Contractors, event crews and food plants run 20 A cords outdoors and across floors that are hosed down. They need a watertight pin and sleeve cord connector: the female, supply-side end, fitted to their own cord with hand tools. It is dragged, dropped, left in puddles and plugged in with wet gloves. With no plug in, its opening must be covered, and the cover must not depend on the user's memory to fall shut. It must refuse plugs with the earth in another position.

It is a mid-priced product. Buyers pay for sealing and safe contacts, but compare prices. Volume is 25,000 a year.

The plug follows IEC 60309-2. Its shroud, 49.5 mm across with a 6 x 4.1 mm key, passes 37 mm deep round a 40.8 mm contact face. Three 5 mm pins and a 7 mm earth pin stand on a 21.5 mm circle, the earth opposite the key. Its locking ring turns under ramps 68 mm across; the ramps' slope and turn are still to be confirmed from the standard's sheet.

| Need | Target or limit |
|---|---|
| Rating | 20 A, 125/250 V AC, three poles and earth |
| Temperature rise at 20 A | 30 K at most |
| Creepage / clearance between poles | 6.3 / 5.5 mm at least |
| Live parts | out of reach of a 12 mm test finger |
| Earth | makes at least 3 mm before the others |
| Force to withdraw the plug | 30 to 120 N |
| Sealing, on a cord, cover locked | IP67 |
| Cover | opened by hand in wet gloves; clear of the plug when open; shuts itself in any position |
| Cord / wires | 10 to 19 mm / 14 to 10 AWG |
| Pull on cord | 133 N, none of it on the terminals |
| Cord entry | resists 1 N m of loosening; undone only with a tool |
| Length x width, cover shut | 190 x 100 mm |
| Mass without cord | 320 g |

---

**Shutting a cover and sealing it are two jobs**

IP67 means a gasket pressed down all the way round. For a soft ring about 65 mm across, squeezed 1 mm, I estimate 100 to 120 N. A sprung flap that does this alone, hinged 40 mm from the axis, needs 110 N x 40 mm = 4.4 N m at its hinge, so the user lifts its far rim with about 55 N. That is no good in wet gloves. A screw cap on a strap seals well but never shuts itself.

The plug's ring needs two ramps on the shell anyway, so the cover uses the same ones. A weak spring shuts it and a twist seals it. The cover must therefore both swing and turn: it turns on a central pivot in an arm, and the arm swings on a hinge.

The ramps slope 2°. Within the 120° turn a lug runs about 46 mm along the slope, which draws it down 1.6 mm: 1.0 mm for the gasket and the rest for play. The slope is far below the friction angle, so the cover stays locked. Slope and turn are my assumptions and must be checked against the standard's sheet before tooling.

The arm spring is 0.9 mm stainless wire, nine coils of 7.4 mm mean diameter. Its rate is 185,000 x 0.9⁴ / (64 x 7.4 x 9) = 28 N mm per radian, so 75° of preload gives about 37 N mm. I estimate 17 to 20 N mm from the flap's weight with the mouth down. Fully open, the wire carries about 1,250 MPa, or 1,370 inside the bend: some 70% of hard stainless wire's strength. Its life at that stress isn't shown; it must be worked out, and may call for more coils.

The arm stops at 105°. The open cover is then about 51 mm from the axis, clear of a plug ring of the cover's own 79 mm. The stop is a gusseted web under the hinge that meets the full-width heel of the arm. A 10 N push on the far rim, 79.5 mm out, puts about 190 N on the heel and 30 MPa in the arm's rib. At 30 N that is about 90 MPa, past the yield of plain PA6, and a bent arm leaves a live socket open to water. So the arm is moulded in UV-stabilised PA6-GF30, which bears about 110 MPa when moist; hinge and stop must be tested at that load.

**Shell**

Aluminium would take knocks, but the barrel and grip hold about 40 cm³. At the same walls that adds some 60 g and breaks the 320 g limit, and a metal shell needs earthing. I mould the housing, cover and gland nut in PA6, in a tough, UV-stabilised grade.

The mouth is 50.4 mm at its bottom and opens by draft to 51.2 mm at the rim, inside a 55 mm barrel. The keyway runs in a ridge outside the barrel. A rounded lip, 1 mm wide, runs round the bore and out round the keyway on two tangents, so the turning gasket slides along it and meets no corner.

**Contacts that can be wired**

If the sleeves sat straight in the shell, the terminal screws would lie 54 mm below the rim and 82 mm from the cord end, out of a driver's reach. So the contacts form an insert that is drawn out forwards after two screws. It has a carrier in front and a cap behind, with the sleeves trapped between. Both are PA6-GF30 V0, because an arc may be drawn inside.

Each pole has its own tube, which enters the cap's pocket. The shortest path I find between the earth and a line goes up 4 mm of joint, across a 2.7 mm wall and down 4 mm: about 11 mm. The line sleeves lie 19.5 mm behind 6 mm holes.

The sleeves are turned from C360 brass and nickel-plated, with four fingers each. Only a land at the mouth grips the pin, 0.2 mm under its size, and a stainless band backs the fingers when the brass relaxes. The least section of a line sleeve is about 15 mm², so 20 A gives 1.3 A/mm². The earth sleeve is 5 mm longer. Its body is 13 mm against 11 mm, so it fits only the earth pocket.

Crimped wires would hold well but ask for a special tool. Instead an M5 screw with a rounded dog presses the wire on a flat across a 4.3 mm bore.

**One seal for every cord**

A plain compression ring, 33.5 mm outside with a 19 mm bore, must shorten by a quarter before it even touches a 10 mm cord. The nut's feel would then change with every cord. A bag of loose grommets works, but the wrong one gets fitted.

I split the job. The nitrile grommet has a ring that the nut always squeezes by the same 1.6 mm in 8, clear of the cord. Its sleeve steps down from 18 to 8 mm. The user cuts it just past the widest step that the cord stretches by a tenth, and the stretch is then 10 to 31%. A nylon washer takes the rubbing of the nut.

**Holding the cord and the nut**

A clamp inside the shell would need screw holes that leak, so it sits outside the seal, on the end of the gland nut. Two like saddles of PA6-GF30 slide in a dovetail and close from 22 to 5.4 mm. Pull goes through saddles, nut and thread into the shell. On a 10 mm cord the clamp screws would stand about 9 mm out of a plain saddle, and their ends can cut a hand. So on each saddle the ear that holds the square nut is 14 mm deeper, which covers them even with the jaws shut.

Rubber relaxes and a dragged nut can creep loose. A sprung stainless pin in the nut therefore clicks over twelve notches behind the shell's flange. One notch is 30°, or 0.21 mm of the 1.6 mm squeeze, which is the most that can be lost. A blade in the rim's notch lifts the pin by its collar. At 1 N m the pin carries 43 N, 3.1 mm from its bush: about 235 MPa in 1.8 mm wire. It must keep its cold-worked strength.

**Making and assembly**

At 25,000 a year, moulds pay for every plastic piece but the spring's spacer. The housing parts along its sides, with a core from each end and a slide between the hinge cheeks, so ramps and thread open along the pull. The thread runs out on flats at the parting line. The nut's thread needs an unscrewing core. Grommet and gasket are compression moulded, sleeves and lock bush turned, pivot and lock pin cold-headed, bands stamped and curled, and springs coiled. Screws, square nuts and the spring's spacer are bought.

Bands and terminal screws go on the sleeves, the sleeves into the cap, and the carrier snaps on. The insert is screwed into the housing; grommet and washer follow from the rear. The gasket goes on the cover's ring, whose rim is swaged over it with heat. The gasket is greased and the cover twisted on. Spring, arm and hinge screw follow, and the pivot is pressed in last. The lock goes into the nut, then the saddles and their screws.

**Check against the brief**

- Plug fit: met for shroud (49.5 mm in 50.4), key (6 x 4.1 mm in 7 x 4.3) and pins (5 and 7 mm in holes of 6 and 8). The screw heads lie 37.4 mm below the contact face, 0.4 mm beyond the shroud. The fit of the locking ring is open until the sheet is checked.
- Wrong plugs: met. The keyway lies opposite the earth, and a 7 mm pin cannot enter a 6 mm hole.
- Rating: three poles and earth are drawn; 20 A at 250 V is to be tested.
- Temperature rise: to be tested.
- Creepage and clearance: met, about 11 mm.
- Test finger: met, as it is 12 mm thick and the widest hole is 8 mm.
- Earth lead: met, 5 mm with pins of equal length.
- Withdrawal: estimated at 65 N, to be tested.
- IP67: to be tested, and the weakest point. The cover's roof bends between its two lugs. I estimate 0.5 mm of squeeze left there, and 0.2 to 0.3 mm once the nylon is wet or has crept. The gasket's own set comes off that, so the roof must be thicker or of PA6-GF30, and the squeeze worked out again before the test.
- Cover: missed. It is clear of the plug's ring only while it is held open at 105°: once let go, the spring lays it against the plug. Holding it clear would take a catch that the plug itself trips, so I ask the buyer whether the cover may rest there. By calculation the spring shuts it in any position of the connector, but only while its lugs face the gaps: if the open cover is turned on its pivot, they land on the ramps and it stays ajar. A light spring on the pivot must turn the open cover back to a stop on the arm, where the lugs face the gaps; its strength has to be worked out, and it may take some of the 20 mm of spare length. It seals only after the twist. The torque to free it is estimated at 2 N m, to be tested in wet gloves.
- Cord and wires: met. The grommet takes cords of 8.9 to 21.8 mm, the clamp 5.4 to 22 mm, and the 4.3 mm bore a 10 AWG core of about 3 mm.
- Cord pull: the path spares the terminals; the grip at 133 N is to be tested.
- Loosening: the pin bears 1 N m, at 235 MPa against the 500 MPa or so where cold-worked 304 yields. The bush's seat in the moist nylon nut has still to be calculated. A tool is needed.
- Size: met, 170 x 89 mm, as on a thick cord a deep ear can stand 2 mm out past the cover.
- Mass: met, 285 g.
- Drops and dragging: not shown; shell and hinge must be drop-tested, also with the cover open.
- Price: not costed.

Two more weaknesses stay open. The open cover is no handle: about 37 N on its rim brings the arm to its limit. A snag or a fall can exceed that, so the arm needs a deeper rib. The tightened saddles can still float a few millimetres along the guide, and the grommet's thin sleeve follows and may leak, so the nut needs something to hold them in place. I accept two trade-offs. A grommet cut for a thick cord cannot go back to a thin one. The carrier screws are not captive.

**Still to cure: the cover left ajar, its roof, the arm and the saddles**

The model below still has a cover that turns freely when open, a roof that bends too far, an arm with a shallow rib and saddles that float. These hold up its release, and so does the buyer's answer on the cover resting on the plug.

design.py (build123d, millimetres) builds the pieces and their assembly, and ends with product, the parts list, where each made piece names the folder of its shop programs. Its other words: bodies: what moves as one, the first standing still; joins: how the copies of a body hold; joints: a tree, each at 0 in the pose drawn; after: joints that move first; holds_by: the pair that keeps a setting, or hand, or load; lifted: off the floor for this move; stops: copies that meet at the end of a range; followers: pushed along until they touch; springs: their two ends; order: each copy with the way it comes from, and how far; show: about six seconds of the product at work; beside: lies by the product; pushed: stays until it is moved on; yearly: how many are made in a year; spec: the ratings, loads, sizes and flows of such a product; turn: leaves its place by turning; tools: tool points with their payload. Part 1 of 2:

FILE: design.py
from math import acos, asin, atan, cos, degrees, hypot, radians, sin, tan

from build123d import *


DRAFT, PLAY, TIGHT, WALL, EDGE = 0.5, 0.2, 0.08, 2.5, 0.4
UP = (Align.CENTER, Align.CENTER, Align.MIN)
OUTWARD = (Align.MIN, Align.CENTER)

# Face to IEC 60309-2 (CEE 16 4 socket), earth at 12 o'clock for 125/250 V
MOUTH_D, NOSE_D, CONTACT_R, LINE_PIN, EARTH_PIN = 50.4, 40.8, 21.5 / 2, 5, 7
KEYWAY_W, KEYWAY_R = 7, 29.5
RIM_Z, FACE_Z, LEDGE_Z, LIP_W, LIP_H, LIP_BACK = 136.8, 135.5, 93.5, 1, 1.3, 0.6

# Bayonet for the cover or the plug's ring: diameter after IEC 60309-2; two like ramps and gaps, their slope and turn assumed
RAMP_D, RAMP_Z, RAMP_ANGLE, RAMP_START, TWIST, STOP_Z = 68, 132.6, 2, 15, 120, 130.4
LUG_R, LUG_W, LUG_Z, LUG_TOP = 31, 11, 1.2, 4.5

# Housing: points of its outline are (radius, z), those of its panels and cheeks (x, z)
BARREL_R, BARREL_Z, FLANGE_R, FLANGE_Z = 27.5, 89, 25.4, 17
THREAD_D, THREAD_PITCH, THREAD_PLAY = 41.5, 2.5, 0.4  # ISO 68-1 form: the nut has the basic profile, the housing is smaller by the play
SPIGOT_D, THREAD_FLATS, THREAD_Z, THREAD_TURNS = 38.4, 38.8, 3.6, 4
FLARE = [(24.7, 19.2), (22.2, 22.4), (21.2, 27)]
WAIST, GRIP_LOW, GRIP_MID, GRIP_TOP, PANEL_TOP = (21, 33), (22.1, 53), (23.4, 67), (25, 81.6), (25.9, 88.6)
NECK = [(25, 85), (25.6, 87), (27, BARREL_Z)]
BORDER_DEPTH, PANEL_DEPTH, STEP_Z, BEVEL = 0.45, 1.2, 82, 25
BORDER, BORDER_CORNER = [(-10, 82.5), (-9, 81.3), (-6.8, 62.2), (6.1, 57.4), (9, 81.3), (10, 82.5)], 4
PANEL, PANEL_CORNER = [(-7, 91), (-4.4, 63.8), (3.9, 60.7), (7, 91)], 1.6
RIDGE_R, RIDGE_W, RIDGE_ROUND, RIDGE_BLEND, RIDGE_RISE = 33, 12, 2.5, 1.5, 3.5
CORD_D, SEAT_D, SEAT_BORE, SEAT_Z = 23, 33.5, 27, 10.5  # grommet seat
ROOM = [(16.7, 13), (16.8, 18), (18.3, 20), (18.5, 36), (19.1, 53), (22.2, 86), (23.7, 91), (23.8, LEDGE_Z)]  # wiring room
FIXING_R, FIXING_ANGLE, FIXING_SEAT, BOSS_D, BOSS_CORE = 21.8, 45, 1.7, 7, 18.5  # carrier screws, sunk clear of the plug
FIXING_D, FIXING_L, FIXING_HEAD = 3.5, 13, 6.6  # undone at each wiring, so 3.5 at least in nylon; channels in the carrier guide their heads
REST_R, REST_W = 17.4, 1.4  # ribs under the cap take the push of the plug
NOTCHES, NOTCH_W, NOTCH_DEPTH, NOTCH_L, NOTCH_RAMP = 12, 2.4, 1.4, 8, 6  # ratchet for the lock pin, behind the flange

# Hinge
HINGE_X, HINGE_Z, HEAD_BORE, HEAD_DEPTH = 40, 115.6, 5.4, 2.2
HINGE_D, HINGE_L, HINGE_PLAIN, HINGE_PITCH = 3, 28, 19.7, 1.3  # the arm turns on the screw's plain shank
HINGE_BOSS = 6.5  # on the far cheek, for two diameters of thread
BRACKET_W, RECESS_DEPTH, EYE_R = 27, 1.3, 4.6
CHEEK = [(23, 121.3), (46.4, 121.3), (44, 111.3), (30.2, 103.8), (30.2, 92.2), (23, 89.4)]
RECESS = [(25.7, 119.2), (37.6, 119.2), (39.5, 111.3), (28.2, 105.2), (28.2, 93.5), (25.7, 92.5)]
OPEN_ANGLE, WEB_T, WEB_DROP, SPRING_LEDGE_X, SPRING_LEDGE_T = 105, 2.2, 4.5, 32, 1.3  # opening stop and spring seat
WIRE_D, COIL_R, COILS, COIL_PITCH, FIXED_LEG, ARM_LEG, PRELOAD = 0.9, 3.7, 9, 0.95, 11, 7, 75
ARBOR_D, ARBOR_L = 6, 8  # keeps the coil on the axis

# Cover and arm
COVER_Z, COVER_R, COVER_TOP_R, COVER_H, CROWN_H, SKIRT_T = 127, 39.5, 38.6, 16, 17, 3.2
FLATS, COVER_FLAT_DEPTH, COVER_FLAT_Z, COVER_FLAT_ANGLE = 6, 0.9, 1.2, 20
GASKET_D, GASKET_BORE, GASKET_T, STRETCH, SQUEEZE = 65, 43, 4, 1, 1  # 40 Shore A, fitted with silicone grease
RING_T, RIM_OUT, GASKET_STEP = 1.3, 1.3, 1.5  # the rim of the cover's ring is swaged out over a step of the gasket
PIVOT_HEAD, PIVOT_HEAD_H, JOURNAL_D, JOURNAL_H, SHANK_D, SHANK_L = 9, 1.3, 6, 2.3, 4.5, 6.5
BEAD_D, BEADS = 4, [(-3, -1.8), (-5.3, -4.1)]  # beads in the cover lie in grooves of the pivot
ARM_W, ARM_TOP, ARM_BACK, ARM_BEND, BAND_T, PAD_X = 17, 147.6, 47.7, 7, 2.4, 26.5
RIB_W, RIB_ROOT_W, RIB_X, RIB_Z, RIB_FOOT, KNUCKLE_R, HEEL_ANGLE = 8.5, 3, 42.4, 143.6, 124, 4, 45
SLOT_W, LEG_SLOT, BRIDGE_T = 10, 1.6, 1.5  # for the spring

# Carrier, cap and contacts
CARRIER_D, NOSE_T, CAP_R, CAP_FLAT, CAP_FLOOR, CAP_T, CAP_CORE, OVERLAP = 50, 1.9, 19, 17.4, 2, 1.4, 5.8, 4
HOOK_R, HOOK_W, HOOK_T, HOOK_H, BARB, LATCH_PLAY = 17.9, 7, 1.8, 3.2, 1.2, 0.3
LINE_TUBE, EARTH_TUBE, LINE_BODY, EARTH_BODY, BODY_L, LINE_L, EARTH_L = 11, 12, 11, 13, 13, 39.5, 44.5
KEY_DEPTH, KEY_H = 1.2, 3  # a flat on each sleeve lies against a key in its pocket
WIRE_BORE, WIRE_DEPTH, ENTRY_D, TERMINAL_D, TERMINAL_PITCH, TERMINAL_L, TERMINAL_Z = 4.3, 11, 7, 5, 0.8, 8, 6
DOG_D, DOG_L, TAP_PAST, ANVIL = 3.5, 1.5, 1.1, 2.3  # the screw's dog reaches a flat beyond the wire bore's axis
TERMINAL_IN = 1.3  # its tip past that axis, as on a 12 AWG core
FINGER_T, FINGER_ROOT, FINGER_ROOM, SLIT_W, LEAD_IN = 1, 17, 0.7, 0.6, 0.4
PINCH, LAND_L, RELIEF, RELIEF_Z = 0.2, 6.5, 0.2, 20  # only the land at the mouth grips the pin
CLIP_W, CLIP_T, CLIP_ARC, CLIP_LEG, CLIP_BACK, CLIP_GROOVE, CLIP_PRELOAD = 4, 0.3, 300, 0.4, 6, 0.15, 15

# Cord seal, 50 Shore A. Its sleeve is cut off just past the widest step that the cord stretches by a tenth: cords of 8.9 to 21.8
CORD_STEPS, STEP_L, STEP_CONE, STEP_T = (18, 15.5, 13, 11, 9.5, 8), 4.5, 1.5, 2
GROMMET_D, GROMMET_BORE, GROMMET_GRIP, GROMMET_BAND, GROMMET_SQUEEZE, WASHER_T, WASHER_D = 31.4, 24.4, 0.7, 1.2, 1.6, 2.5, 33

# Gland nut and cord clamp
NUT_X, NUT_R, NUT_TOP_R, NUT_H, NUT_RIM_Z, NUT_LIP_R = 55.8, 25.7, 24.8, 25.4, 1, 22.5
NUT_FLAT_R, NUT_FLAT_Z, NUT_FLAT_ROUND, NUT_FLAT_LEAN = 23.6, (1.8, 24.6), 4, 1
NUT_DEPTH, NUT_THREAD_Z, POCKET_Z = 17.5, 3, 20
DOVETAIL_NECK, DOVETAIL_FOOT, DOVETAIL_H = 7.4, 10.6, 5.5
PIP_W, PIP_H, PIP_R = 2.4, 1.5, 13.5  # stops each saddle at the middle, so that the pair stays on the nut
SADDLE_W, SADDLE_H, SADDLE_DEPTH, EAR_DEPTH, EAR_BULGE = 51.2, 13.8, 16.7, 4.7, 1.7
EAR_R, EAR_BEVEL = 9.3, 12
HOOD_W, HOOD_ROUND = 11.6, 3  # the deep ear round the square nut, which covers the screw's end
JAW_R, JAW_DEPTH, JAW_RIB, EAR_CORE, EAR_CORE_DEPTH, TRAVEL = 12, 2.7, 2.6, 9, 1.2, 8.3  # closes from 22 to 5.4, for cords of 8.9 to 21.8
CLAMP_X, CLAMP_D, CLAMP_PITCH, CLAMP_L, CLAMP_SEAT, CLAMP_HEAD = 18.2, 4, 0.7, 30, 4.9, 7
SQUARE, SQUARE_T = 7, 3.2  # full-height square nut M4
LOCK_R, LOCK_D, LOCK_COLLAR, LOCK_COLLAR_T, BUSH_Z = 23.1, 1.8, 3.8, 0.6, 2.5  # a blade under the collar frees the nut
LOCK_STROKE = 1.2
LOCK_BORE, LOCK_TOP, BUSH_L, LOCK_HEAD, LOCK_HEAD_H, LOCK_WIRE, LOCK_COIL, LOCK_FREE = 3, 18, 5, 2.4, 0.8, 0.3, 2.3, 12.5

SLOPE = tan(radians(DRAFT))
LUG_ANGLE = degrees(atan(LUG_W / 2 / LUG_R) + asin(RIDGE_W / 2 / hypot(LUG_R, LUG_W / 2)))  # locked against the ridge
RAMP_END = Vector(LUG_R, LUG_W / 2).rotate(Axis.Z, LUG_ANGLE + TWIST).Y  # where the freed lug stops
GASKET_Z = RIM_Z - SQUEEZE
LEG_TOP = COIL_R + WIRE_D / 2
SLEEVE_Z = LEDGE_Z - OVERLAP - BODY_L
SADDLE_Z = NUT_H + PLAY + SADDLE_H / 2
HOOD_DEPTH = CLAMP_L - CLAMP_SEAT + EDGE  # past the screw's end with the jaws shut
LOCK_L = BUSH_Z + BUSH_L + LOCK_STROKE + LOCK_HEAD_H


def outline(points):
    """A polygon that faces its sketch's normal, whichever way the points run."""
    area = sum(a[0] * b[1] - a[1] * b[0] for a, b in zip(points, [*points[1:], points[0]]))
    with BuildSketch() as shape:
        Polygon(*(points if area > 0 else points[::-1]), align=None)
    return shape.sketch


def turned(points):
    """The solid of (radius, z) points about Z."""
    with BuildPart() as body:
        with BuildSketch(Plane.XZ):
            add(outline(points))
        revolve()
    return body.part


def grip_panel(points, depth, corner):
    """A shield with sloping sides, sunk by depth into the grip, front and back."""
    base = Plane.XZ.offset(WAIST[0] - 1.5)
    with BuildPart() as panel:
        with BuildSketch(base) as shield:
            add(outline(points))
            fillet(shield.vertices().sort_by(Axis.Y)[:2], corner)
        extrude(amount=BARREL_R - WAIST[0] + 2)
        draft(panel.faces().filter_by(Axis.Y, reverse=True), base, -BEVEL)
        with BuildSketch(Plane.XZ):
            with BuildLine():
                floor = ThreePointArc(*[(r - depth, z) for r, z in (GRIP_LOW, GRIP_MID, PANEL_TOP)])
                Polyline(floor @ 1, (RIDGE_R - depth, BARREL_Z + 0.5), (RIDGE_R, GRIP_LOW[1]), floor @ 0)
            make_face()
        revolve(mode=Mode.INTERSECT)
    return [panel.part, panel.part.mirror(Plane.XZ)]


def bayonet():
    """Two ramps, half a turn apart, and the stop that finds the gaps between them."""
    top, rise = RIM_Z - LIP_H, COVER_R * SLOPE
    with BuildPart() as ramp:
        with BuildSketch(Plane.XY.offset(top)):
            with Locations((-RAMP_START, PLAY - RAMP_END)):
                Rectangle(RAMP_D, RAMP_D, align=Align.MIN)
            Circle(RAMP_D / 2, mode=Mode.INTERSECT)
            Circle(MOUTH_D / 2, mode=Mode.SUBTRACT)
        extrude(amount=STOP_Z - top)
        with BuildSketch(Pos(Z=RAMP_Z) * Rot(Y=RAMP_ANGLE) * Plane.YZ.location):
            add(outline([(0, 0), (COVER_R, rise), (COVER_R, COVER_H), (-COVER_R, COVER_H), (-COVER_R, rise)]))
        extrude(amount=COVER_R, both=True, mode=Mode.INTERSECT)
    with BuildPart() as stop:
        with BuildSketch(Plane.XY.offset(top)):
            Rectangle(RAMP_D, RAMP_END, align=(Align.MAX, Align.MIN))
            Circle(RAMP_D / 2, mode=Mode.INTERSECT)
        extrude(amount=STOP_Z - top)
    return [ramp.part, Rot(Z=180) * ramp.part, stop.part]


def sealing_lip():
    """A rounded lip that runs out round the keyway on two tangents, so that the turning gasket slides along it."""
    r, corner = MOUTH_D / 2, Vector(-KEYWAY_R, KEYWAY_W / 2)
    touch = (corner.normalized() * r).rotate(Axis.Z, -degrees(acos(r / corner.length)))
    with BuildSketch() as track:
        with BuildLine():
            arc = ThreePointArc(touch, (r, 0), (touch.X, -touch.Y))
            Polyline(arc @ 1, (corner.X, -corner.Y), corner, touch)
        make_face()
    with BuildPart() as lip:
        with BuildSketch(Plane.XY.offset(RIM_Z)):
            offset(track.sketch, LIP_BACK + LIP_W, mode=Mode.ADD)
            offset(track.sketch, LIP_BACK, mode=Mode.SUBTRACT)
        extrude(amount=-LIP_H, dir=(0, 0, 1))
        fillet(lip.edges().group_by(Axis.Z)[-1], EDGE)
    return lip.part


def ridge():
    with BuildPart() as rib:
        with BuildSketch(Plane.XZ) as side:
            add(outline([(-MOUTH_D / 2, BARREL_Z - 1), (-RIDGE_R, BARREL_Z + RIDGE_RISE), (-RIDGE_R, RAMP_Z + 1), (-MOUTH_D / 2, RAMP_Z + 1)]))
            fillet(side.vertices().sort_by(Axis.Y)[1], RIDGE_ROUND + 1)
        extrude(amount=RIDGE_W / 2, both=True)
        flanks = rib.faces().filter_by(Axis.Y).edges()
        fillet([e for e in flanks if e.center().X < -BARREL_R and e.center().Z < RAMP_Z], RIDGE_ROUND)
    return rib.part


def cheek_gap():
    with BuildPart() as gap:
        with BuildSketch(Plane.XY.offset(BARREL_Z + 0.5)):
            add(outline([(CHEEK[0][0] + run, side * ((ARM_W + PLAY) / 2 + run * SLOPE)) for run, side in ((0, 1), (0, -1), (50, -1), (50, 1))]))
        extrude(amount=COVER_Z - BARREL_Z - 4)
    return gap.part


def bracket():
    lean = radians(HEEL_ANGLE + OPEN_ANGLE)
    stop = [(HINGE_X + (KNUCKLE_R - drop * sin(lean)) / cos(lean), HINGE_Z - drop) for drop in (WEB_DROP, WEB_DROP + WEB_T)]
    root, ledge = CHEEK[0][0], HINGE_Z + LEG_TOP
    with BuildPart() as cheeks:
        with BuildSketch(Plane.XZ) as side:
            add(outline(CHEEK))
            fillet(side.vertices().sort_by(Axis.X)[-2], EYE_R)
            fillet([v for v in side.vertices() if (round(v.X, 1), round(v.Y, 1)) in CHEEK[1:5]], 1.5)
        extrude(amount=BRACKET_W / 2, both=True, taper=DRAFT)
        chamfer(cheeks.faces().filter_by(Axis.Y).edges(), EDGE)
        with BuildSketch(Plane.XZ.offset(BRACKET_W / 2)):
            add(outline(RECESS))
            with Locations((HINGE_X, HINGE_Z)):
                Circle(EYE_R, mode=Mode.SUBTRACT)
        recess = extrude(amount=-RECESS_DEPTH, taper=BEVEL, mode=Mode.PRIVATE)
        add([recess, recess.mirror(Plane.XZ)], mode=Mode.SUBTRACT)
        with BuildPart(mode=Mode.SUBTRACT):  # the gap leaves a gusset under the opening stop
            add(cheek_gap())
            with BuildSketch(Plane.YZ.offset(root)):
                Rectangle(WEB_T, stop[1][1] + EDGE, align=(Align.CENTER, Align.MIN))
            extrude(amount=stop[0][0] - root, taper=DRAFT, mode=Mode.SUBTRACT)
        with BuildSketch(Plane.XZ):  # opening stop, and ledge over the spring's leg
            add(outline([(root, stop[0][1] + PLAY), *stop, (root, stop[1][1] - PLAY)]))
            seat = [(x, ledge + (x - HINGE_X + FIXED_LEG) * SLOPE) for x in (root, SPRING_LEDGE_X)]
            add(outline([*seat, (SPRING_LEDGE_X, ledge + SPRING_LEDGE_T), (root, ledge + SPRING_LEDGE_T + PLAY)]))
        extrude(amount=ARM_W / 2 + 1, both=True)
        with BuildSketch(Plane.XZ.offset(-BRACKET_W / 2)):
            with Locations((HINGE_X, HINGE_Z)):
                Circle(HINGE_BOSS / 2)
        extrude(amount=BRACKET_W - HEAD_DEPTH - HINGE_L - PLAY, taper=4 * DRAFT)
        with Locations(Plane.XZ.offset(BRACKET_W / 2) * Pos(HINGE_X, HINGE_Z)):
            CounterBoreHole((HINGE_D + PLAY) / 2, HEAD_BORE / 2, HEAD_DEPTH, BRACKET_W / 2)
            Hole(0.4 * HINGE_D)
    return cheeks.part


def rear_thread():
    """A raised thread with flanks of 30 degrees, which runs out on a flat at each side, where the mould parts."""
    crest, root, half = (THREAD_D - THREAD_PLAY) / 2, SPIGOT_D / 2 - PLAY, THREAD_PITCH / 16
    foot = half + (crest - root) * tan(radians(30))
    with BuildPart() as rib:
        with BuildLine():
            Helix(THREAD_PITCH, THREAD_PITCH / 2, crest)
        with BuildSketch(Plane.XZ):
            add(outline([(root, -foot), (crest, -half), (crest, half), (root, foot)]))
        sweep(is_frenet=True)
        Box(THREAD_FLATS, 2 * THREAD_D, THREAD_D, mode=Mode.INTERSECT)
    return [Pos(Z=THREAD_Z + k * THREAD_PITCH / 2) * Rot(Z=180 * k) * rib.part for k in range(2 * THREAD_TURNS)]


def lock_notches():
    """Each has a square wall against unscrewing and a ramp the other way; they reach back to the end of the spigot."""
    half = NOTCH_L / 2
    with BuildPart() as notch:
        with BuildSketch(Plane.YZ):
            add(outline([(-half, 0), (half, 0), (half, FLANGE_Z), (half - NOTCH_RAMP, FLANGE_Z + NOTCH_DEPTH), (-half, FLANGE_Z + NOTCH_DEPTH)]))
        extrude(amount=FLANGE_R)
        add(ring(2 * LOCK_R + NOTCH_W, 2 * LOCK_R - NOTCH_W, 2 * FLANGE_Z), mode=Mode.INTERSECT)
    return [Rot(Z=k * 360 / NOTCHES) * notch.part for k in range(NOTCHES)]


def make_housing():
    spigot, depth, rest = SPIGOT_D / 2, RIM_Z - LEDGE_Z, SLEEVE_Z - CAP_FLOOR - PLAY
    step = (GRIP_TOP[0] - BORDER_DEPTH + 0.2, STEP_Z)
    with BuildPart() as housing:
        with BuildSketch(Plane.XZ):
            with BuildLine():
                Polyline((0, 0), (spigot - 0.5, 0), (spigot, 0.5), (spigot, FLANGE_Z), (FLARE[0][0], FLANGE_Z + 0.1))
                ThreePointArc((FLARE[0][0], FLANGE_Z + 0.1), (FLANGE_R, FLANGE_Z + 1), FLARE[0])
                ThreePointArc(*FLARE)
                ThreePointArc(FLARE[2], WAIST, GRIP_LOW)
                ThreePointArc(GRIP_LOW, GRIP_MID, GRIP_TOP)
                Polyline(GRIP_TOP, step, NECK[0])
                ThreePointArc(*NECK)
                Polyline(NECK[2], (BARREL_R, BARREL_Z + 0.5), (BARREL_R, RIM_Z - LIP_H), (0, RIM_Z - LIP_H), (0, 0))
            make_face()
        revolve()
        add(grip_panel(BORDER, BORDER_DEPTH, BORDER_CORNER), mode=Mode.SUBTRACT)
        add(grip_panel(PANEL, PANEL_DEPTH, PANEL_CORNER), mode=Mode.SUBTRACT)
        add(ridge())
        roots = housing.edges().filter_by(Axis.Z).filter_by_position(Axis.X, -BARREL_R, -MOUTH_D / 2)
        fillet(roots, RIDGE_BLEND)
        add([*bayonet(), sealing_lip(), bracket()])
        with BuildSketch(Plane.XY.offset(RIM_Z)):  # mouth and keyway
            Circle(MOUTH_D / 2)
            Rectangle(KEYWAY_R, KEYWAY_W, rotation=180, align=OUTWARD)
            offset(amount=depth * SLOPE, kind=Kind.INTERSECTION)
        extrude(amount=-depth, taper=DRAFT, mode=Mode.SUBTRACT)
        with BuildPart(mode=Mode.SUBTRACT):  # grommet seat and wiring room, less the screw bosses and ribs
            add(turned([(0, 0), (SEAT_D / 2 + SEAT_Z * SLOPE, 0), (SEAT_D / 2, SEAT_Z), (SEAT_BORE / 2, SEAT_Z), (SEAT_BORE / 2, ROOM[0][1]),
                        *ROOM, (0, LEDGE_Z)]))
            with BuildSketch(Plane.XY.offset(FLANGE_Z)) as bosses:
                foot = BOSS_D + 2 * (LEDGE_Z - FLANGE_Z) * SLOPE
                with PolarLocations(FIXING_R - foot / 2, 2, FIXING_ANGLE):
                    Rectangle(2 * foot, foot, align=OUTWARD)
                chamfer(bosses.vertices(), foot / 3.5)
            extrude(amount=LEDGE_Z - FLANGE_Z, taper=DRAFT, mode=Mode.SUBTRACT)
            with BuildSketch(Plane.XY.offset(rest)):
                with PolarLocations(REST_R, 2):
                    Rectangle(BARREL_R - REST_R, REST_W, align=OUTWARD)
            extrude(amount=FLANGE_Z - rest, taper=-DRAFT, mode=Mode.SUBTRACT)
        with BuildSketch(Plane.XY.offset(LEDGE_Z)):
            with PolarLocations(FIXING_R, 2, FIXING_ANGLE):
                Circle(0.4 * FIXING_D)
        extrude(amount=-BOSS_CORE, taper=DRAFT, mode=Mode.SUBTRACT)
        add(lock_notches(), mode=Mode.SUBTRACT)
        add(rear_thread())
    return housing.part


def lug_windows():
    """Openings over the cover's lugs, outside the seal. Their floors are the lugs' tops, which slope with the ramps from a lead-in."""
    half = LUG_W / 2
    with BuildPart() as window:
        with BuildSketch(Plane.XY.offset(CROWN_H)):
            with Locations((LUG_R - 2 * PLAY, 0)):
                Rectangle(COVER_R - LUG_R, LUG_W + 4 * PLAY, align=OUTWARD)
            Circle(COVER_R - SKIRT_T, mode=Mode.INTERSECT)
        extrude(amount=LUG_Z - CROWN_H, taper=2 * DRAFT)
        with BuildSketch(Plane.YZ):
            add(outline([(-half - 1, LUG_TOP - 1), (1 - half, LUG_TOP), (half + 1, LUG_TOP + PLAY), (half + 1, CROWN_H), (-half - 1, CROWN_H)]))
        extrude(amount=COVER_R, mode=Mode.INTERSECT)
    return [window.part, Rot(Z=180) * window.part]


def cover(rim):
    """Its lugs lie along X. The roof is thick, to keep the gasket down between them."""
    face, boss = GASKET_Z - COVER_Z, CROWN_H - SHANK_L - 1.5
    ceiling, ring, inner = face + GASKET_T, GASKET_BORE / 2, COVER_R - SKIRT_T
    with BuildPart() as cap:
        with BuildSketch(Plane.XZ) as section:
            add(outline([(inner, 0), (COVER_R, 0), (COVER_TOP_R, COVER_H), (ARM_W / 2, CROWN_H), (0, CROWN_H), (0, boss), (SHANK_D, boss),
                         (SHANK_D + PLAY, ceiling + 2 * PLAY), (ring - RING_T - PLAY, ceiling), *[(ring + out, face + up) for out, up in rim[::-1]],
                         (ring, ceiling), (inner - 1, ceiling)]))
            fillet(section.vertices().sort_by(Axis.X)[-2], 1.4)
            fillet(section.vertices().sort_by_distance((inner, ceiling))[0], 0.8)
        revolve()
        with BuildSketch(*[Plane.XZ.rotated((0, 0, COVER_FLAT_ANGLE + k * 360 / FLATS)) for k in range(FLATS)]) as flat:
            add(outline([(COVER_R - COVER_FLAT_DEPTH, COVER_FLAT_Z + 1), (COVER_R + 2, COVER_FLAT_Z - 2), (COVER_R + 2, CROWN_H), (COVER_TOP_R - COVER_FLAT_DEPTH, CROWN_H)]))
            fillet(flat.vertices().sort_by(Axis.X)[1], 3)
        extrude(amount=COVER_R / 3, both=True, mode=Mode.SUBTRACT)
        with BuildSketch(Plane.XY.offset(LUG_Z)):
            with PolarLocations(LUG_R, 2):
                Rectangle(inner - LUG_R + PLAY, LUG_W, align=OUTWARD)
        extrude(amount=LUG_TOP)
        add(lug_windows(), mode=Mode.SUBTRACT)
        with Locations((0, 0, CROWN_H)):
            Hole((SHANK_D - TIGHT) / 2, SHANK_L + PLAY)
            for low, high in BEADS:
                add(turned([(SHANK_D / 2, low), (SHANK_D / 2, high), ((BEAD_D + TIGHT) / 2, high - EDGE), ((BEAD_D + TIGHT) / 2, low + PLAY)]))
    return cap.part


def make_cover():
    return cover([(0, GASKET_STEP), (RIM_OUT, GASKET_STEP), (RIM_OUT, PLAY), (-RING_T, PLAY)])


def spring_slot():
    """A pocket for the coil and a slit for its leg; behind the coil the heel runs across the arm."""
    with BuildPart() as slot:
        with BuildSketch(Plane.XY.offset(LEG_TOP)):
            with Locations((LEG_TOP + EDGE, SLOT_W / 2)):
                Rectangle(4 * KNUCKLE_R, SLOT_W, align=Align.MAX)
                Rectangle(2 * KNUCKLE_R, LEG_SLOT, align=(Align.MIN, Align.MAX))
        extrude(amount=-30, taper=-DRAFT)
    return slot.part


def make_cover_arm():
    """Its origin is on the hinge axis."""
    back, top, tip = ARM_BACK - HINGE_X, ARM_TOP - HINGE_Z, -HINGE_X - ARM_W / 2
    under, pad, web = COVER_Z + CROWN_H + PLAY - HINGE_Z, PAD_X - HINGE_X, RIB_X - HINGE_X
    heel = Vector(KNUCKLE_R, 0).rotate(Axis.Z, -HEEL_ANGLE)
    bridge, knee = LEG_TOP + BRIDGE_T, (back, heel.Y + (back - heel.X) / tan(radians(HEEL_ANGLE)))
    with BuildPart() as arm:
        with BuildSketch(Plane.XZ) as side:
            add(outline([(heel.X, heel.Y), knee, (back, top), (tip + 1.5, top), (tip, under),
                         (pad, under), (pad + 1, top - BAND_T), (back - BAND_T, top - BAND_T), (back - BAND_T, bridge + 2),
                         (back - BAND_T - 2, bridge), (0, bridge), (-heel.X, -heel.Y)]))
            for corner, radius in (((back, top), ARM_BEND), ((back - BAND_T, top - BAND_T), ARM_BEND - BAND_T), ((tip + 1.5, top), 3), (knee, 3)):
                fillet(side.vertices().sort_by_distance(corner)[0], radius)
            Circle(KNUCKLE_R)
        extrude(amount=ARM_W / 2, both=True, taper=DRAFT)
        chamfer(arm.faces().filter_by(Axis.Y).edges(), EDGE)
        with BuildSketch():  # round end over the cover's centre
            with Locations((-HINGE_X, 0)):
                Rectangle(ARM_W, 2 * ARM_W, rotation=180, align=OUTWARD)
                Circle(ARM_W / 2 + 0.1, mode=Mode.SUBTRACT)
        extrude(amount=top + 1, mode=Mode.SUBTRACT)
        with BuildPart():  # rib, widest where it is shallow
            with BuildSketch(Plane.XZ) as rib:
                add(outline([(0, bridge - 1), (back - 1, bridge - 1), (back - 1, top - 5), (back - 5, top - 1), (pad - 1, top - 1), (pad - 1, under + PLAY),
                             (pad + 4, RIB_Z - HINGE_Z), (web, RIB_Z - HINGE_Z), (web, RIB_FOOT - HINGE_Z), (0, bridge - PLAY)]))
                fillet([rib.vertices().sort_by_distance((web, z - HINGE_Z))[0] for z in (RIB_Z, RIB_FOOT)], 2.5)
            extrude(amount=RIB_W, both=True)
            with BuildSketch(Plane.YZ):
                add(outline([(-RIB_ROOT_W / 2, 0), (RIB_ROOT_W / 2, 0), (RIB_W / 2, top), (-RIB_W / 2, top)]))
            extrude(amount=HINGE_X, both=True, mode=Mode.INTERSECT)
        add(spring_slot(), mode=Mode.SUBTRACT)
        with Locations(Plane.XZ):
            Hole((HINGE_D + PLAY) / 2)
        with Locations((-HINGE_X, 0, top)):
            CounterBoreHole(JOURNAL_D / 2 + 0.15, PIVOT_HEAD / 2 + PLAY, PIVOT_HEAD_H + 0.1)
    return arm.part


def make_cover_pivot():
    with BuildPart() as pivot:
        with Locations((0, 0, -SHANK_L)):
            Cylinder(SHANK_D / 2, SHANK_L, align=UP)
        chamfer(pivot.edges().sort_by(Axis.Z)[0], EDGE)
        for low, high in BEADS:
            add(Pos(Z=low) * ring(JOURNAL_D, BEAD_D, high - low), mode=Mode.SUBTRACT)
        Cylinder(JOURNAL_D / 2, JOURNAL_H, align=UP)
        with Locations((0, 0, JOURNAL_H)):
            Cylinder(PIVOT_HEAD / 2, PIVOT_HEAD_H, align=UP)
        chamfer(pivot.edges().sort_by(Axis.Z)[-1], EDGE)
    return pivot.part


def ring(outside, bore, height):
    with BuildPart() as body:
        Cylinder(outside / 2, height, align=UP)
        Hole(bore / 2)
    return body.part


def make_cover_gasket():
    with BuildPart() as gasket:
        add(ring(GASKET_D, GASKET_BORE - STRETCH, GASKET_T))
        Cylinder(GASKET_BORE / 2 + RIM_OUT + PLAY, GASKET_STEP, align=UP, mode=Mode.SUBTRACT)
    return gasket.part


def make_arm_spring():
    """Wound about Z, from the leg under the arm to the leg under the bracket's ledge."""
    with BuildPart() as spring:
        with BuildLine():
            coil = Helix(COIL_PITCH, COILS * COIL_PITCH, COIL_R, center=(0, 0, -COILS * COIL_PITCH / 2))
            leg = TangentArc(coil @ 0, coil @ 0 - (0, ARM_LEG, 0), tangent=-(coil % 0))
            TangentArc(coil @ 1, coil @ 1 + (0, FIXED_LEG, 0), tangent=coil % 1)
        with BuildSketch(Plane(leg @ 1, z_dir=leg % 1)):
            Circle(WIRE_D / 2)
        sweep()
    return spring.part


def contacts():
    """Place in the carrier, pin, tube and body diameter of each contact, earth first."""
    places = PolarLocations(CONTACT_R, 4, -FIXING_ANGLE).local_locations
    return zip(places, [EARTH_PIN] + 3 * [LINE_PIN], [EARTH_TUBE] + 3 * [LINE_TUBE], [EARTH_BODY] + 3 * [LINE_BODY])


def make_contact_carrier():
    """Stands on its flange, with the screws along X and the cap's hooks along Y."""
    height, inner = FACE_Z - LEDGE_Z, NOSE_D / 2 - NOSE_T
    with BuildPart() as carrier:
        with BuildSketch():
            Circle(CARRIER_D / 2)
            Rectangle(KEYWAY_R - 2 * PLAY, KEYWAY_W - PLAY, rotation=180 - FIXING_ANGLE, align=OUTWARD)
        extrude(amount=WALL)
        with BuildSketch(Plane.XY.offset(WALL)):
            Circle(NOSE_D / 2)
            with PolarLocations(FIXING_R, 2):  # room for the screws' heads and the driver
                Circle(FIXING_HEAD / 2 + PLAY, mode=Mode.SUBTRACT)
        extrude(amount=height - WALL, taper=DRAFT)
        chamfer(carrier.edges().group_by(Axis.Z)[-1], 0.6)
        with BuildSketch():
            Circle(inner)
            Rectangle(2 * (FIXING_R - NOSE_T) - FIXING_HEAD, NOSE_D, mode=Mode.INTERSECT)
        extrude(amount=height - WALL, taper=DRAFT, mode=Mode.SUBTRACT)
        with BuildSketch():  # ribs tie the tubes to the wall
            with PolarLocations(CONTACT_R, 4, FIXING_ANGLE):
                Rectangle(inner - CONTACT_R + PLAY, NOSE_T - 0.5, align=OUTWARD)
        extrude(amount=height - 1, taper=-DRAFT)
        for place, pin, tube, _ in contacts():
            reach, bore = OVERLAP - PLAY + height - WALL, pin / 2 + FINGER_T + FINGER_ROOM
            with Locations(Pos(Z=PLAY - OVERLAP) * place):
                Cone(tube / 2, tube / 2 + reach * SLOPE, reach, align=UP)
                Cone(bore, bore - reach * SLOPE, reach, align=UP, mode=Mode.SUBTRACT)
            with Locations(Pos(Z=height) * place):
                CounterSinkHole(pin / 2 + 0.5, pin / 2 + 1.2, WALL + 1, 90)
        with PolarLocations(FIXING_R, 2):
            Hole(FIXING_D / 2 + PLAY)
        with BuildSketch(Plane.XY.offset(FIXING_SEAT)):
            with PolarLocations(FIXING_R + FIXING_D, 2):
                SlotCenterToCenter(2 * FIXING_D, FIXING_HEAD + 1.5 * PLAY)
        extrude(amount=WALL, mode=Mode.SUBTRACT)
        with Locations((0, 0, WALL)), PolarLocations(inner + 1, 2, 90):
            Box(2 * NOSE_T, HOOK_W + 2 * PLAY, HOOK_H + 2 * LATCH_PLAY, align=UP, mode=Mode.SUBTRACT)
    return carrier.part


def make_carrier_cap():
    """The sleeves stand on z = 0. Only the wide pocket takes the earth sleeve and the carrier's earth tube."""
    height = BODY_L + OVERLAP
    catch = height + WALL + LATCH_PLAY
    with BuildPart() as cap:
        with BuildSketch():
            Circle(CAP_R)
            Rectangle(2 * CAP_FLAT, 2 * HOOK_R, mode=Mode.INTERSECT)
        extrude(amount=-CAP_FLOOR)
        with BuildSketch():
            Circle(CONTACT_R)
            for place, *_, body in contacts():
                with Locations(place):
                    Circle(body / 2 + PLAY + CAP_T)
        extrude(amount=height, taper=DRAFT)
        with BuildSketch(Plane.XY.offset(height)):
            RectangleRounded(CAP_CORE, CAP_CORE, 0.6, rotation=FIXING_ANGLE)
        extrude(amount=-height, taper=DRAFT, mode=Mode.SUBTRACT)
        for place, *_, body in contacts():
            with Locations(place):
                Cone((body + PLAY) / 2, (body + PLAY) / 2 + height * SLOPE, height, align=UP, mode=Mode.SUBTRACT)
            with BuildSketch(place):  # key
                Circle(body / 2 + EDGE)
                with Locations((0, body / 2 - KEY_DEPTH + PLAY)):
                    Rectangle(body, body, align=(Align.CENTER, Align.MIN), mode=Mode.INTERSECT)
            extrude(amount=KEY_H - PLAY)
            with Locations(Pos(Z=-CAP_FLOOR) * place * Rot(X=180)):
                CounterSinkHole(ENTRY_D / 2, ENTRY_D / 2 + 1, CAP_FLOOR + 1, 90)
            with BuildSketch(place * Plane.YZ.location):  # slot for the terminal screw
                with Locations((0, TERMINAL_Z - TERMINAL_D / 2 - PLAY)):
                    Trapezoid(TERMINAL_D + 4 * PLAY, height, 90 + 2 * DRAFT, align=(Align.CENTER, Align.MIN))
            extrude(amount=CONTACT_R, mode=Mode.SUBTRACT)
        with BuildPart() as hook:
            with BuildSketch(Plane.YZ):
                neck = HOOK_R + PLAY
                add(outline([(HOOK_R - HOOK_T, 0), (HOOK_R, 0), (neck, catch), (neck + BARB, catch), (neck + BARB, catch + 1),
                             (neck - PLAY, catch + HOOK_H), (HOOK_R - HOOK_T + 2 * PLAY, catch + HOOK_H)]))
            extrude(amount=HOOK_W, both=True)
            with BuildSketch():
                Rectangle(HOOK_W, CARRIER_D)
            extrude(amount=catch + HOOK_H, taper=DRAFT, mode=Mode.INTERSECT)
        mirror(hook.part, Plane.XZ)
    return cap.part


def sleeve_profile(pin, length, body_d):
    """The outside of a sleeve as (radius, z), from its mouth to its wire end."""
    r, body, groove = pin / 2 + FINGER_T, body_d / 2, length - CLIP_BACK
    return [(r - PLAY, length), (r, length - PLAY), (r, groove + CLIP_W + 0.1), (r - CLIP_GROOVE, groove + CLIP_W + 0.1),
            (r - CLIP_GROOVE, groove - 0.1), (r, groove - 0.1), (r, BODY_L), (body - PLAY, BODY_L), (body, BODY_L - PLAY), (body, 0)]


def sleeve_relief(pin, length):
    """The wider stretch of the pin's bore as (radius, z), from its deep end to the land."""
    bore, wide, land = (pin - PINCH) / 2, (pin + RELIEF) / 2, length - LAND_L
    return [(bore, RELIEF_Z), (wide, RELIEF_Z + 1), (wide, land - 1), (bore, land)]


def sleeve(pin, length, body):
    bore, point = (pin - PINCH) / 2, tan(radians(20))
    with BuildPart() as contact:
        add(turned([*sleeve_profile(pin, length, body), (WIRE_BORE / 2 + LEAD_IN, 0), (WIRE_BORE / 2, LEAD_IN), (WIRE_BORE / 2, WIRE_DEPTH),
                    (0, WIRE_DEPTH + WIRE_BORE / 2 * point), (0, FINGER_ROOT - 1 - bore * point), (bore, FINGER_ROOT - 1),
                    *sleeve_relief(pin, length), (bore, length - LEAD_IN), (bore + LEAD_IN, length)]))
        with BuildSketch(Plane.XY.offset(FINGER_ROOT)):
            Rectangle(body, SLIT_W)
            Rectangle(SLIT_W, body)
        extrude(amount=length, mode=Mode.SUBTRACT)
        for d, past in ((TERMINAL_D, TAP_PAST), (TERMINAL_D - TERMINAL_PITCH, ANVIL)):
            with Locations(Pos(-past, 0, TERMINAL_Z) * Rot(Y=90)):
                Cylinder(d / 2, body, align=UP, mode=Mode.SUBTRACT)
        with Locations((0, body / 2)):
            Box(body, 2 * KEY_DEPTH, KEY_H, align=UP, mode=Mode.SUBTRACT)
    return contact.part


def make_line_sleeve():
    return sleeve(LINE_PIN, LINE_L, LINE_BODY)


def make_earth_sleeve():
    return sleeve(EARTH_PIN, EARTH_L, EARTH_BODY)


def sleeve_spring(pin):
    with BuildPart() as band:
        with BuildSketch(Plane.XZ):
            with Locations((pin / 2 + FINGER_T - CLIP_GROOVE, 0)):
                Rectangle(CLIP_T, CLIP_W, align=Align.MIN)
        revolve(revolution_arc=CLIP_ARC)
        for end in band.faces().sort_by(SortBy.AREA)[:2]:
            extrude(end, CLIP_LEG)
    return band.part


def make_line_spring():
    return sleeve_spring(LINE_PIN)


def make_earth_spring():
    return sleeve_spring(EARTH_PIN)


def grommet_bore():
    """The grommet's inside as (radius, z): its ring, then the steps of its sleeve."""
    steps = [(d / 2, ROOM[0][1] + k * STEP_L + up) for k, d in enumerate(CORD_STEPS) for up in (STEP_CONE, STEP_L)]
    return [(GROMMET_BORE / 2, 0.5), (GROMMET_BORE / 2, SEAT_Z - STEP_CONE), *steps]


def make_grommet():
    """The nut squeezes its ring onto the seat, clear of any cord; its sleeve is stretched round the jacket."""
    collar, band, r = (SEAT_BORE + GROMMET_GRIP) / 2, (SEAT_D + GROMMET_GRIP) / 2, GROMMET_D / 2
    bore = grommet_bore()
    return turned([(collar, 0.5), (collar, WASHER_T), (band, WASHER_T), (band, WASHER_T + GROMMET_BAND), (r, WASHER_T + 2 * GROMMET_BAND),
                   (r, SEAT_Z), (SEAT_BORE / 2 - PLAY, SEAT_Z), *[(x + STEP_T, z) for x, z in bore[2:]], *bore[::-1]])


def make_thrust_washer():
    return ring(WASHER_D, SEAT_BORE, WASHER_T)


def dovetail(play):
    """The guide's section under the nut's top face, less play."""
    neck, foot = DOVETAIL_NECK / 2 - play, DOVETAIL_FOOT / 2 - 1.4 * play
    half = [(foot, play - DOVETAIL_H), (neck, -1), (neck + 0.2, -0.3), (neck + 1.6, 1)]
    return outline(half + [(-x, z) for x, z in half[::-1]])


def nut_bore():
    """The nut's inside as (radius, z): mouth, thread, thrust ring and cord hole."""
    r, cord, thrust, rim = THREAD_D / 2, CORD_D / 2, FLANGE_Z - GROMMET_SQUEEZE, WASHER_D / 2 - PLAY
    return [(r + PLAY, 0), (r, NUT_THREAD_Z), (r, NUT_DEPTH), (rim, NUT_DEPTH), (rim - PLAY, thrust), (SEAT_BORE / 2, thrust), (cord + PLAY, NUT_DEPTH + 1), (cord, NUT_H)]


def make_gland_nut():
    cord, (low, high) = CORD_D / 2, NUT_FLAT_Z
    with BuildPart() as nut:
        with BuildSketch(Plane.XZ) as section:
            add(outline([*nut_bore(), (NUT_TOP_R, NUT_H), (NUT_R, NUT_RIM_Z), (NUT_LIP_R, 0)]))
            fillet(section.vertices().sort_by(Axis.X)[-2:], 0.5)
        revolve()
        with BuildSketch(*[Plane.XZ.rotated((0, 0, k * 360 / FLATS)) for k in range(FLATS)]):
            with Locations((NUT_FLAT_R, (low + high) / 2)):
                RectangleRounded(3 * NUT_FLAT_ROUND, high - low, NUT_FLAT_ROUND, NUT_FLAT_LEAN, align=OUTWARD)
        extrude(amount=NUT_R / 2, both=True, mode=Mode.SUBTRACT)
        with BuildPart(mode=Mode.SUBTRACT):  # dovetail guide
            with BuildSketch(Plane.XZ.offset(NUT_R)):
                add(Pos(0, NUT_H) * dovetail(-0.1))
            extrude(amount=-NUT_R, taper=DRAFT)
            with Locations((0, 0, NUT_H - DOVETAIL_H)):
                Box(PIP_W, 2 * PIP_R, 2 * PIP_H, mode=Mode.SUBTRACT)
            mirror(about=Plane.XZ)
        with BuildSketch(Plane.XY.offset(NUT_H)) as pockets:  # coring under the saddles
            Circle(NUT_FLAT_R - 2)
            Circle(cord + WALL, mode=Mode.SUBTRACT)
            Rectangle(DOVETAIL_FOOT + 4, 2 * NUT_R, mode=Mode.SUBTRACT)
            Rectangle(2 * NUT_R, 2, mode=Mode.SUBTRACT)
            fillet(pockets.vertices(), 1)
        extrude(amount=POCKET_Z - NUT_H, taper=2 * DRAFT, mode=Mode.SUBTRACT)
        with Locations((0, -LOCK_R)):  # seat for the lock's bush, room for its spring, and the notch that bares its collar
            add(turned([(0, 0), (LOCK_BORE / 2, 0), (LOCK_BORE / 2, BUSH_Z + BUSH_L), (LOCK_COIL / 2 + PLAY, BUSH_Z + BUSH_L),
                        ((LOCK_COIL + PLAY) / 2, LOCK_TOP), (0, LOCK_TOP)]), mode=Mode.SUBTRACT)
            Box(LOCK_COLLAR + 2 * PLAY, 2 * LOCK_COLLAR, BUSH_Z, align=UP, mode=Mode.SUBTRACT)
    return nut.part


def saddle_plan(inset):
    """The saddle's bow, seen from above, inset from its outside."""
    half = SADDLE_W / 2 + 1
    with BuildSketch() as plan:
        with BuildLine():
            ThreePointArc((-half, inset - EAR_DEPTH + 1), (0, inset - SADDLE_DEPTH), (half, inset - EAR_DEPTH + 1))
            Polyline((half, inset - EAR_DEPTH + 1), (half, 1), (-half, 1), (-half, inset - EAR_DEPTH + 1))
        make_face()
    return plan.sketch


def pip_channel():
    with BuildPart() as channel:
        with BuildSketch(Plane.XZ):
            with Locations((0, -SADDLE_H / 2 - DOVETAIL_H)):
                RectangleRounded(PIP_W + 4 * PLAY, 2 * DOVETAIL_H - 1, 1)
        extrude(amount=PIP_R, taper=DRAFT)
    return channel.part


def make_clamp_saddle():
    """Its jaw faces +Y from y = 0; the screws lie at z = 0."""
    half, top = SADDLE_W / 2, SADDLE_H / 2
    slot = (SADDLE_H - 3 * JAW_RIB) / 2
    with BuildPart() as saddle:
        with BuildSketch(Plane.XZ) as front:
            with BuildLine():
                ThreePointArc((half - EAR_BULGE, -top), (half, 0), (half - EAR_BULGE, top))
                Line((half - EAR_BULGE, top), (EAR_BULGE - half, top))
                ThreePointArc((EAR_BULGE - half, top), (-half, 0), (EAR_BULGE - half, -top))
                Line((EAR_BULGE - half, -top), (half - EAR_BULGE, -top))
            make_face()
            fillet(front.vertices(), 1.5)
        extrude(amount=SADDLE_DEPTH + 1, taper=DRAFT)
        extrude(saddle_plan(0), SADDLE_H, both=True, mode=Mode.INTERSECT)
        fillet(saddle.faces().sort_by(Axis.Y)[0].edges(), 0.7)
        with BuildPart(mode=Mode.INTERSECT):  # bevels round the ears' corners
            with Locations(Plane.XZ):
                Box(2 * CLAMP_X, 3 * EAR_R, SADDLE_DEPTH + 1, align=UP)
                with GridLocations(2 * CLAMP_X, 0, 2, 1):
                    Cone(EAR_R, EAR_R - SADDLE_DEPTH * tan(radians(EAR_BEVEL)), SADDLE_DEPTH, align=UP)
        with BuildSketch(Plane.XZ.offset(CLAMP_SEAT)):  # hood over the screw's end
            with Locations((CLAMP_X, 0)):
                RectangleRounded(HOOD_W, HOOD_W, HOOD_ROUND)
        extrude(amount=HOOD_DEPTH - CLAMP_SEAT, taper=DRAFT)
        fillet(saddle.faces().sort_by(Axis.Y)[0].edges(), 0.7)
        with BuildSketch(Plane.XZ):
            add(Pos(0, -top - PLAY) * dovetail(PLAY / 2))
            with Locations((0, -top - DOVETAIL_H)):
                Rectangle(DOVETAIL_FOOT / 2, 1, mode=Mode.SUBTRACT)
        extrude(amount=SADDLE_DEPTH - 1, taper=DRAFT)
        with Locations((0, JAW_R - JAW_DEPTH)):
            Hole(JAW_R)
        with BuildPart(mode=Mode.SUBTRACT):  # coring leaves three gripping ribs
            with BuildSketch(Plane.XZ):
                with GridLocations(0, slot + JAW_RIB, 1, 2):
                    RectangleRounded(2 * CLAMP_X - SQUARE - 4, slot, 1)
            extrude(amount=SADDLE_DEPTH, taper=DRAFT)
            extrude(saddle_plan(3.2), SADDLE_H, both=True, mode=Mode.INTERSECT)
        add(pip_channel(), mode=Mode.SUBTRACT)
        with BuildSketch(Plane.XZ):  # coring of the ears
            with GridLocations(2 * CLAMP_X + 1, 0, 2, 1):
                RectangleRounded(EAR_CORE, EAR_CORE, 2)
        extrude(amount=EAR_CORE_DEPTH, taper=2 * DRAFT, mode=Mode.SUBTRACT)
        with BuildSketch(Plane.XZ.offset(CLAMP_SEAT)):
            with Locations((-CLAMP_X, 0)):
                Circle(CLAMP_HEAD / 2 + 2 * PLAY)
        with BuildSketch(Plane.XZ.offset(CLAMP_SEAT + SQUARE_T)) as pocket:
            with Locations((CLAMP_X, 0)):
                RectangleRounded(SQUARE + 3 * PLAY, SQUARE + 3 * PLAY, 1)
        extrude(amount=HOOD_DEPTH - CLAMP_SEAT, taper=-DRAFT, mode=Mode.SUBTRACT)
        extrude(pocket.sketch, -1, taper=BEVEL, mode=Mode.SUBTRACT)  # lead-in
        with BuildSketch(Plane.XZ.offset(CLAMP_SEAT)):  # tight seat for the square nut
            with Locations((CLAMP_X, 0)):
                RectangleRounded(SQUARE - PLAY, SQUARE - PLAY, PLAY)
        extrude(amount=SQUARE_T, mode=Mode.SUBTRACT)
        with Locations(Plane.XZ), GridLocations(2 * CLAMP_X, 0, 2, 1):
            Hole(CLAMP_D / 2 + 0.25)
    return saddle.part


def lock_pin_blank(length):
    with BuildPart() as pin:
        Cylinder(LOCK_D / 2, length, align=UP)
        chamfer(pin.edges().sort_by(Axis.Z)[0], PLAY)
        with Locations((0, 0, BUSH_Z - PLAY - LOCK_COLLAR_T)):
            Cylinder(LOCK_COLLAR / 2, LOCK_COLLAR_T, align=UP)
    return pin.part


def make_lock_pin():
    """Its tail is upset behind the bush."""
    with BuildPart() as pin:
        add(lock_pin_blank(LOCK_L))
        with Locations((0, 0, LOCK_L - LOCK_HEAD_H)):
            Cylinder(LOCK_HEAD / 2, LOCK_HEAD_H, align=UP)
    return pin.part


def make_lock_bush():
    with BuildPart() as bush:
        Cylinder((LOCK_BORE + TIGHT) / 2, BUSH_L, align=UP)
        chamfer(bush.edges().sort_by(Axis.Z)[-1], PLAY / 2)
        Hole(LOCK_D / 2 + 0.05)
    return bush.part


def make_lock_spring():
    return ring(LOCK_COIL, LOCK_COIL - 2 * LOCK_WIRE, LOCK_TOP - LOCK_L)


def pan_screw(d, length, head, height, pointed=False, slotted=False):
    """A cross-recessed pan head screw; slotted, it has a combination head."""
    tip, taper = (0.1 * d, 0.8 * d) if pointed else (0.4 * d, 0.1 * d)
    with BuildPart() as screw:
        add(turned([(0, -length), (tip, -length), (d / 2, taper - length), (d / 2, 0), (head / 2, 0), (head / 2, height), (0, height)]))
        fillet(screw.edges().filter_by(GeomType.CIRCLE).sort_by(Axis.Z)[-1], height / 2)
        with BuildSketch(Plane.XZ, Plane.YZ):
            add(outline([(-0.3 * head, height), (-0.12 * head, 0.4 * height), (0.12 * head, 0.4 * height), (0.3 * head, height)]))
        extrude(amount=0.07 * head, both=True, mode=Mode.SUBTRACT)
        if slotted:
            with Locations((0, 0, height)):
                Box(head, 0.14 * head, 0.7 * height, mode=Mode.SUBTRACT)
    return screw.part


def make_hinge_screw():
    return pan_screw(HINGE_D, HINGE_L, HEAD_BORE - 2 * PLAY, 2.1)


def make_spring_arbor():
    return ring(ARBOR_D, HINGE_D + PLAY, ARBOR_L)


def make_carrier_screw():
    return pan_screw(FIXING_D, FIXING_L, FIXING_HEAD, 2.9, pointed=True)


def make_clamp_screw():
    return pan_screw(CLAMP_D, CLAMP_L, CLAMP_HEAD, 2.6, slotted=True)


def make_terminal_screw():
    r, dog = TERMINAL_D / 2, DOG_D / 2
    with BuildPart() as screw:
        add(turned([(0, -TERMINAL_L), (dog, -TERMINAL_L), (dog, DOG_L - TERMINAL_L), (r, DOG_L - TERMINAL_L + r - dog), (r, 0), (0, 0)]))
        fillet(screw.edges().sort_by(Axis.Z)[0], PLAY)  # a smooth tip spares the strands
        with BuildSketch():
            RegularPolygon(TERMINAL_D / 4, 6, major_radius=False)
        extrude(amount=-3, mode=Mode.SUBTRACT)
    return screw.part


def make_square_nut():
    with BuildPart() as nut:
        with BuildSketch():
            RectangleRounded(SQUARE, SQUARE, EDGE)
            Circle(CLAMP_D / 2, mode=Mode.SUBTRACT)
        extrude(amount=SQUARE_T)
    return nut.part

if __name__ == "__main__":
    earth, *lines = [Pos(Z=SLEEVE_Z) * place for place in PolarLocations(CONTACT_R, 4)]
    sides = [Pos(NUT_X, 0, SADDLE_Z) * Rot(Z=turn) * Pos(Y=-TRAVEL) for turn in (0, 180)]
    line_sleeve, line_spring, terminal_screw, carrier_screw = make_line_sleeve(), make_line_spring(), make_terminal_screw(), make_carrier_screw()
    clamp_saddle, clamp_screw, square_nut = make_clamp_saddle(), make_clamp_screw(), make_square_nut()
    assembly = Compound(children=[
        Location() * make_housing(),  # Housing-1
        Pos(Z=COVER_Z) * Rot(Z=LUG_ANGLE) * make_cover(),  # Cover-1
        Pos(Z=GASKET_Z) * make_cover_gasket(),  # Cover gasket-1
        Pos(Z=COVER_Z + CROWN_H) * make_cover_pivot(),  # Cover pivot-1
        Pos(HINGE_X, 0, HINGE_Z) * make_cover_arm(),  # Cover arm-1
        Plane((HINGE_X, 0, HINGE_Z), (0, 0, 1), (0, -1, 0)).location * make_arm_spring(),  # Arm spring-1
        Pos(HINGE_X, ARBOR_L / 2, HINGE_Z) * Rot(X=90) * make_spring_arbor(),  # Spring arbor-1
        Pos(HINGE_X, HEAD_DEPTH - BRACKET_W / 2, HINGE_Z) * Rot(90, 0, 30) * make_hinge_screw(),  # Hinge screw-1
        Pos(Z=LEDGE_Z) * Rot(Z=FIXING_ANGLE) * make_contact_carrier(),  # Contact carrier-1
        Pos(Z=SLEEVE_Z) * Rot(Z=FIXING_ANGLE) * make_carrier_cap(),  # Carrier cap-1
        *[Pos(Z=LEDGE_Z + FIXING_SEAT) * place * carrier_screw for place in PolarLocations(FIXING_R, 2, FIXING_ANGLE)],  # Carrier screw
        earth * make_earth_sleeve(),  # Earth sleeve-1
        earth * Pos(Z=EARTH_L - CLIP_BACK) * make_earth_spring(),  # Earth spring-1
        *[place * line_sleeve for place in lines],  # Line sleeve
        *[place * Pos(Z=LINE_L - CLIP_BACK) * line_spring for place in lines],  # Line spring
        *[place * Pos(TERMINAL_L - TERMINAL_IN, 0, TERMINAL_Z) * Rot(Y=90) * terminal_screw for place in (earth, *lines)],  # Terminal screw
        Location() * make_grommet(),  # Grommet-1
        Location() * make_thrust_washer(),  # Thrust washer-1
        Pos(NUT_X) * make_gland_nut(),  # Gland nut-1
        *[side * clamp_saddle for side in sides],  # Clamp saddle
        *[side * Pos(-CLAMP_X, -CLAMP_SEAT) * Rot(90, 0, 20) * clamp_screw for side in sides],  # Clamp screw
        *[side * Pos(CLAMP_X, -CLAMP_SEAT) * Rot(X=90) * square_nut for side in sides],  # Square nut
        Pos(NUT_X, -LOCK_R) * make_lock_pin(),  # Lock pin-1
        Pos(NUT_X, -LOCK_R, BUSH_Z) * make_lock_bush(),  # Lock bush-1
        Pos(NUT_X, -LOCK_R, LOCK_L) * make_lock_spring(),  # Lock spring-1
    ])


def copies(name, count):
    return [f"{name}-{k + 1}" for k in range(count)]


def made(name, material, finish, **more):
    return {name: {"folder": name.lower().replace(" ", "_"), "material": material, "finish": finish, **more}}


def thread(male, d, pitch, start, end):
    return [{"male": male, "d": d, "pitch": pitch, "from": [0, 0, start], "to": [0, 0, end]}]


GREY, ABOVE, BELOW, FRONT, BACK = "#a4a9ad plastic", [0, 0, 1], [0, 0, -1], [0, -1, 0], [0, 1, 0]
SLEEVES = ["Earth sleeve-1", *copies("Line sleeve", 3)]
BANDS = ["Earth spring-1", *copies("Line spring", 3)]
RADIAL = [[1, 0, 0], BACK, [-1, 0, 0], FRONT]
CORD_PULL = 133
TERMINAL_TURN = [360 * (tip - TERMINAL_IN) / TERMINAL_PITCH for tip in (-WIRE_BORE / 2, ANVIL)]  # from clear of the bore to shut
CLAMP_TURN = 360 * 2 * TRAVEL / CLAMP_PITCH
product = {
    "name": "Watertight pin and sleeve connector, 20 A 125/250 V",
    "yearly": 25000,
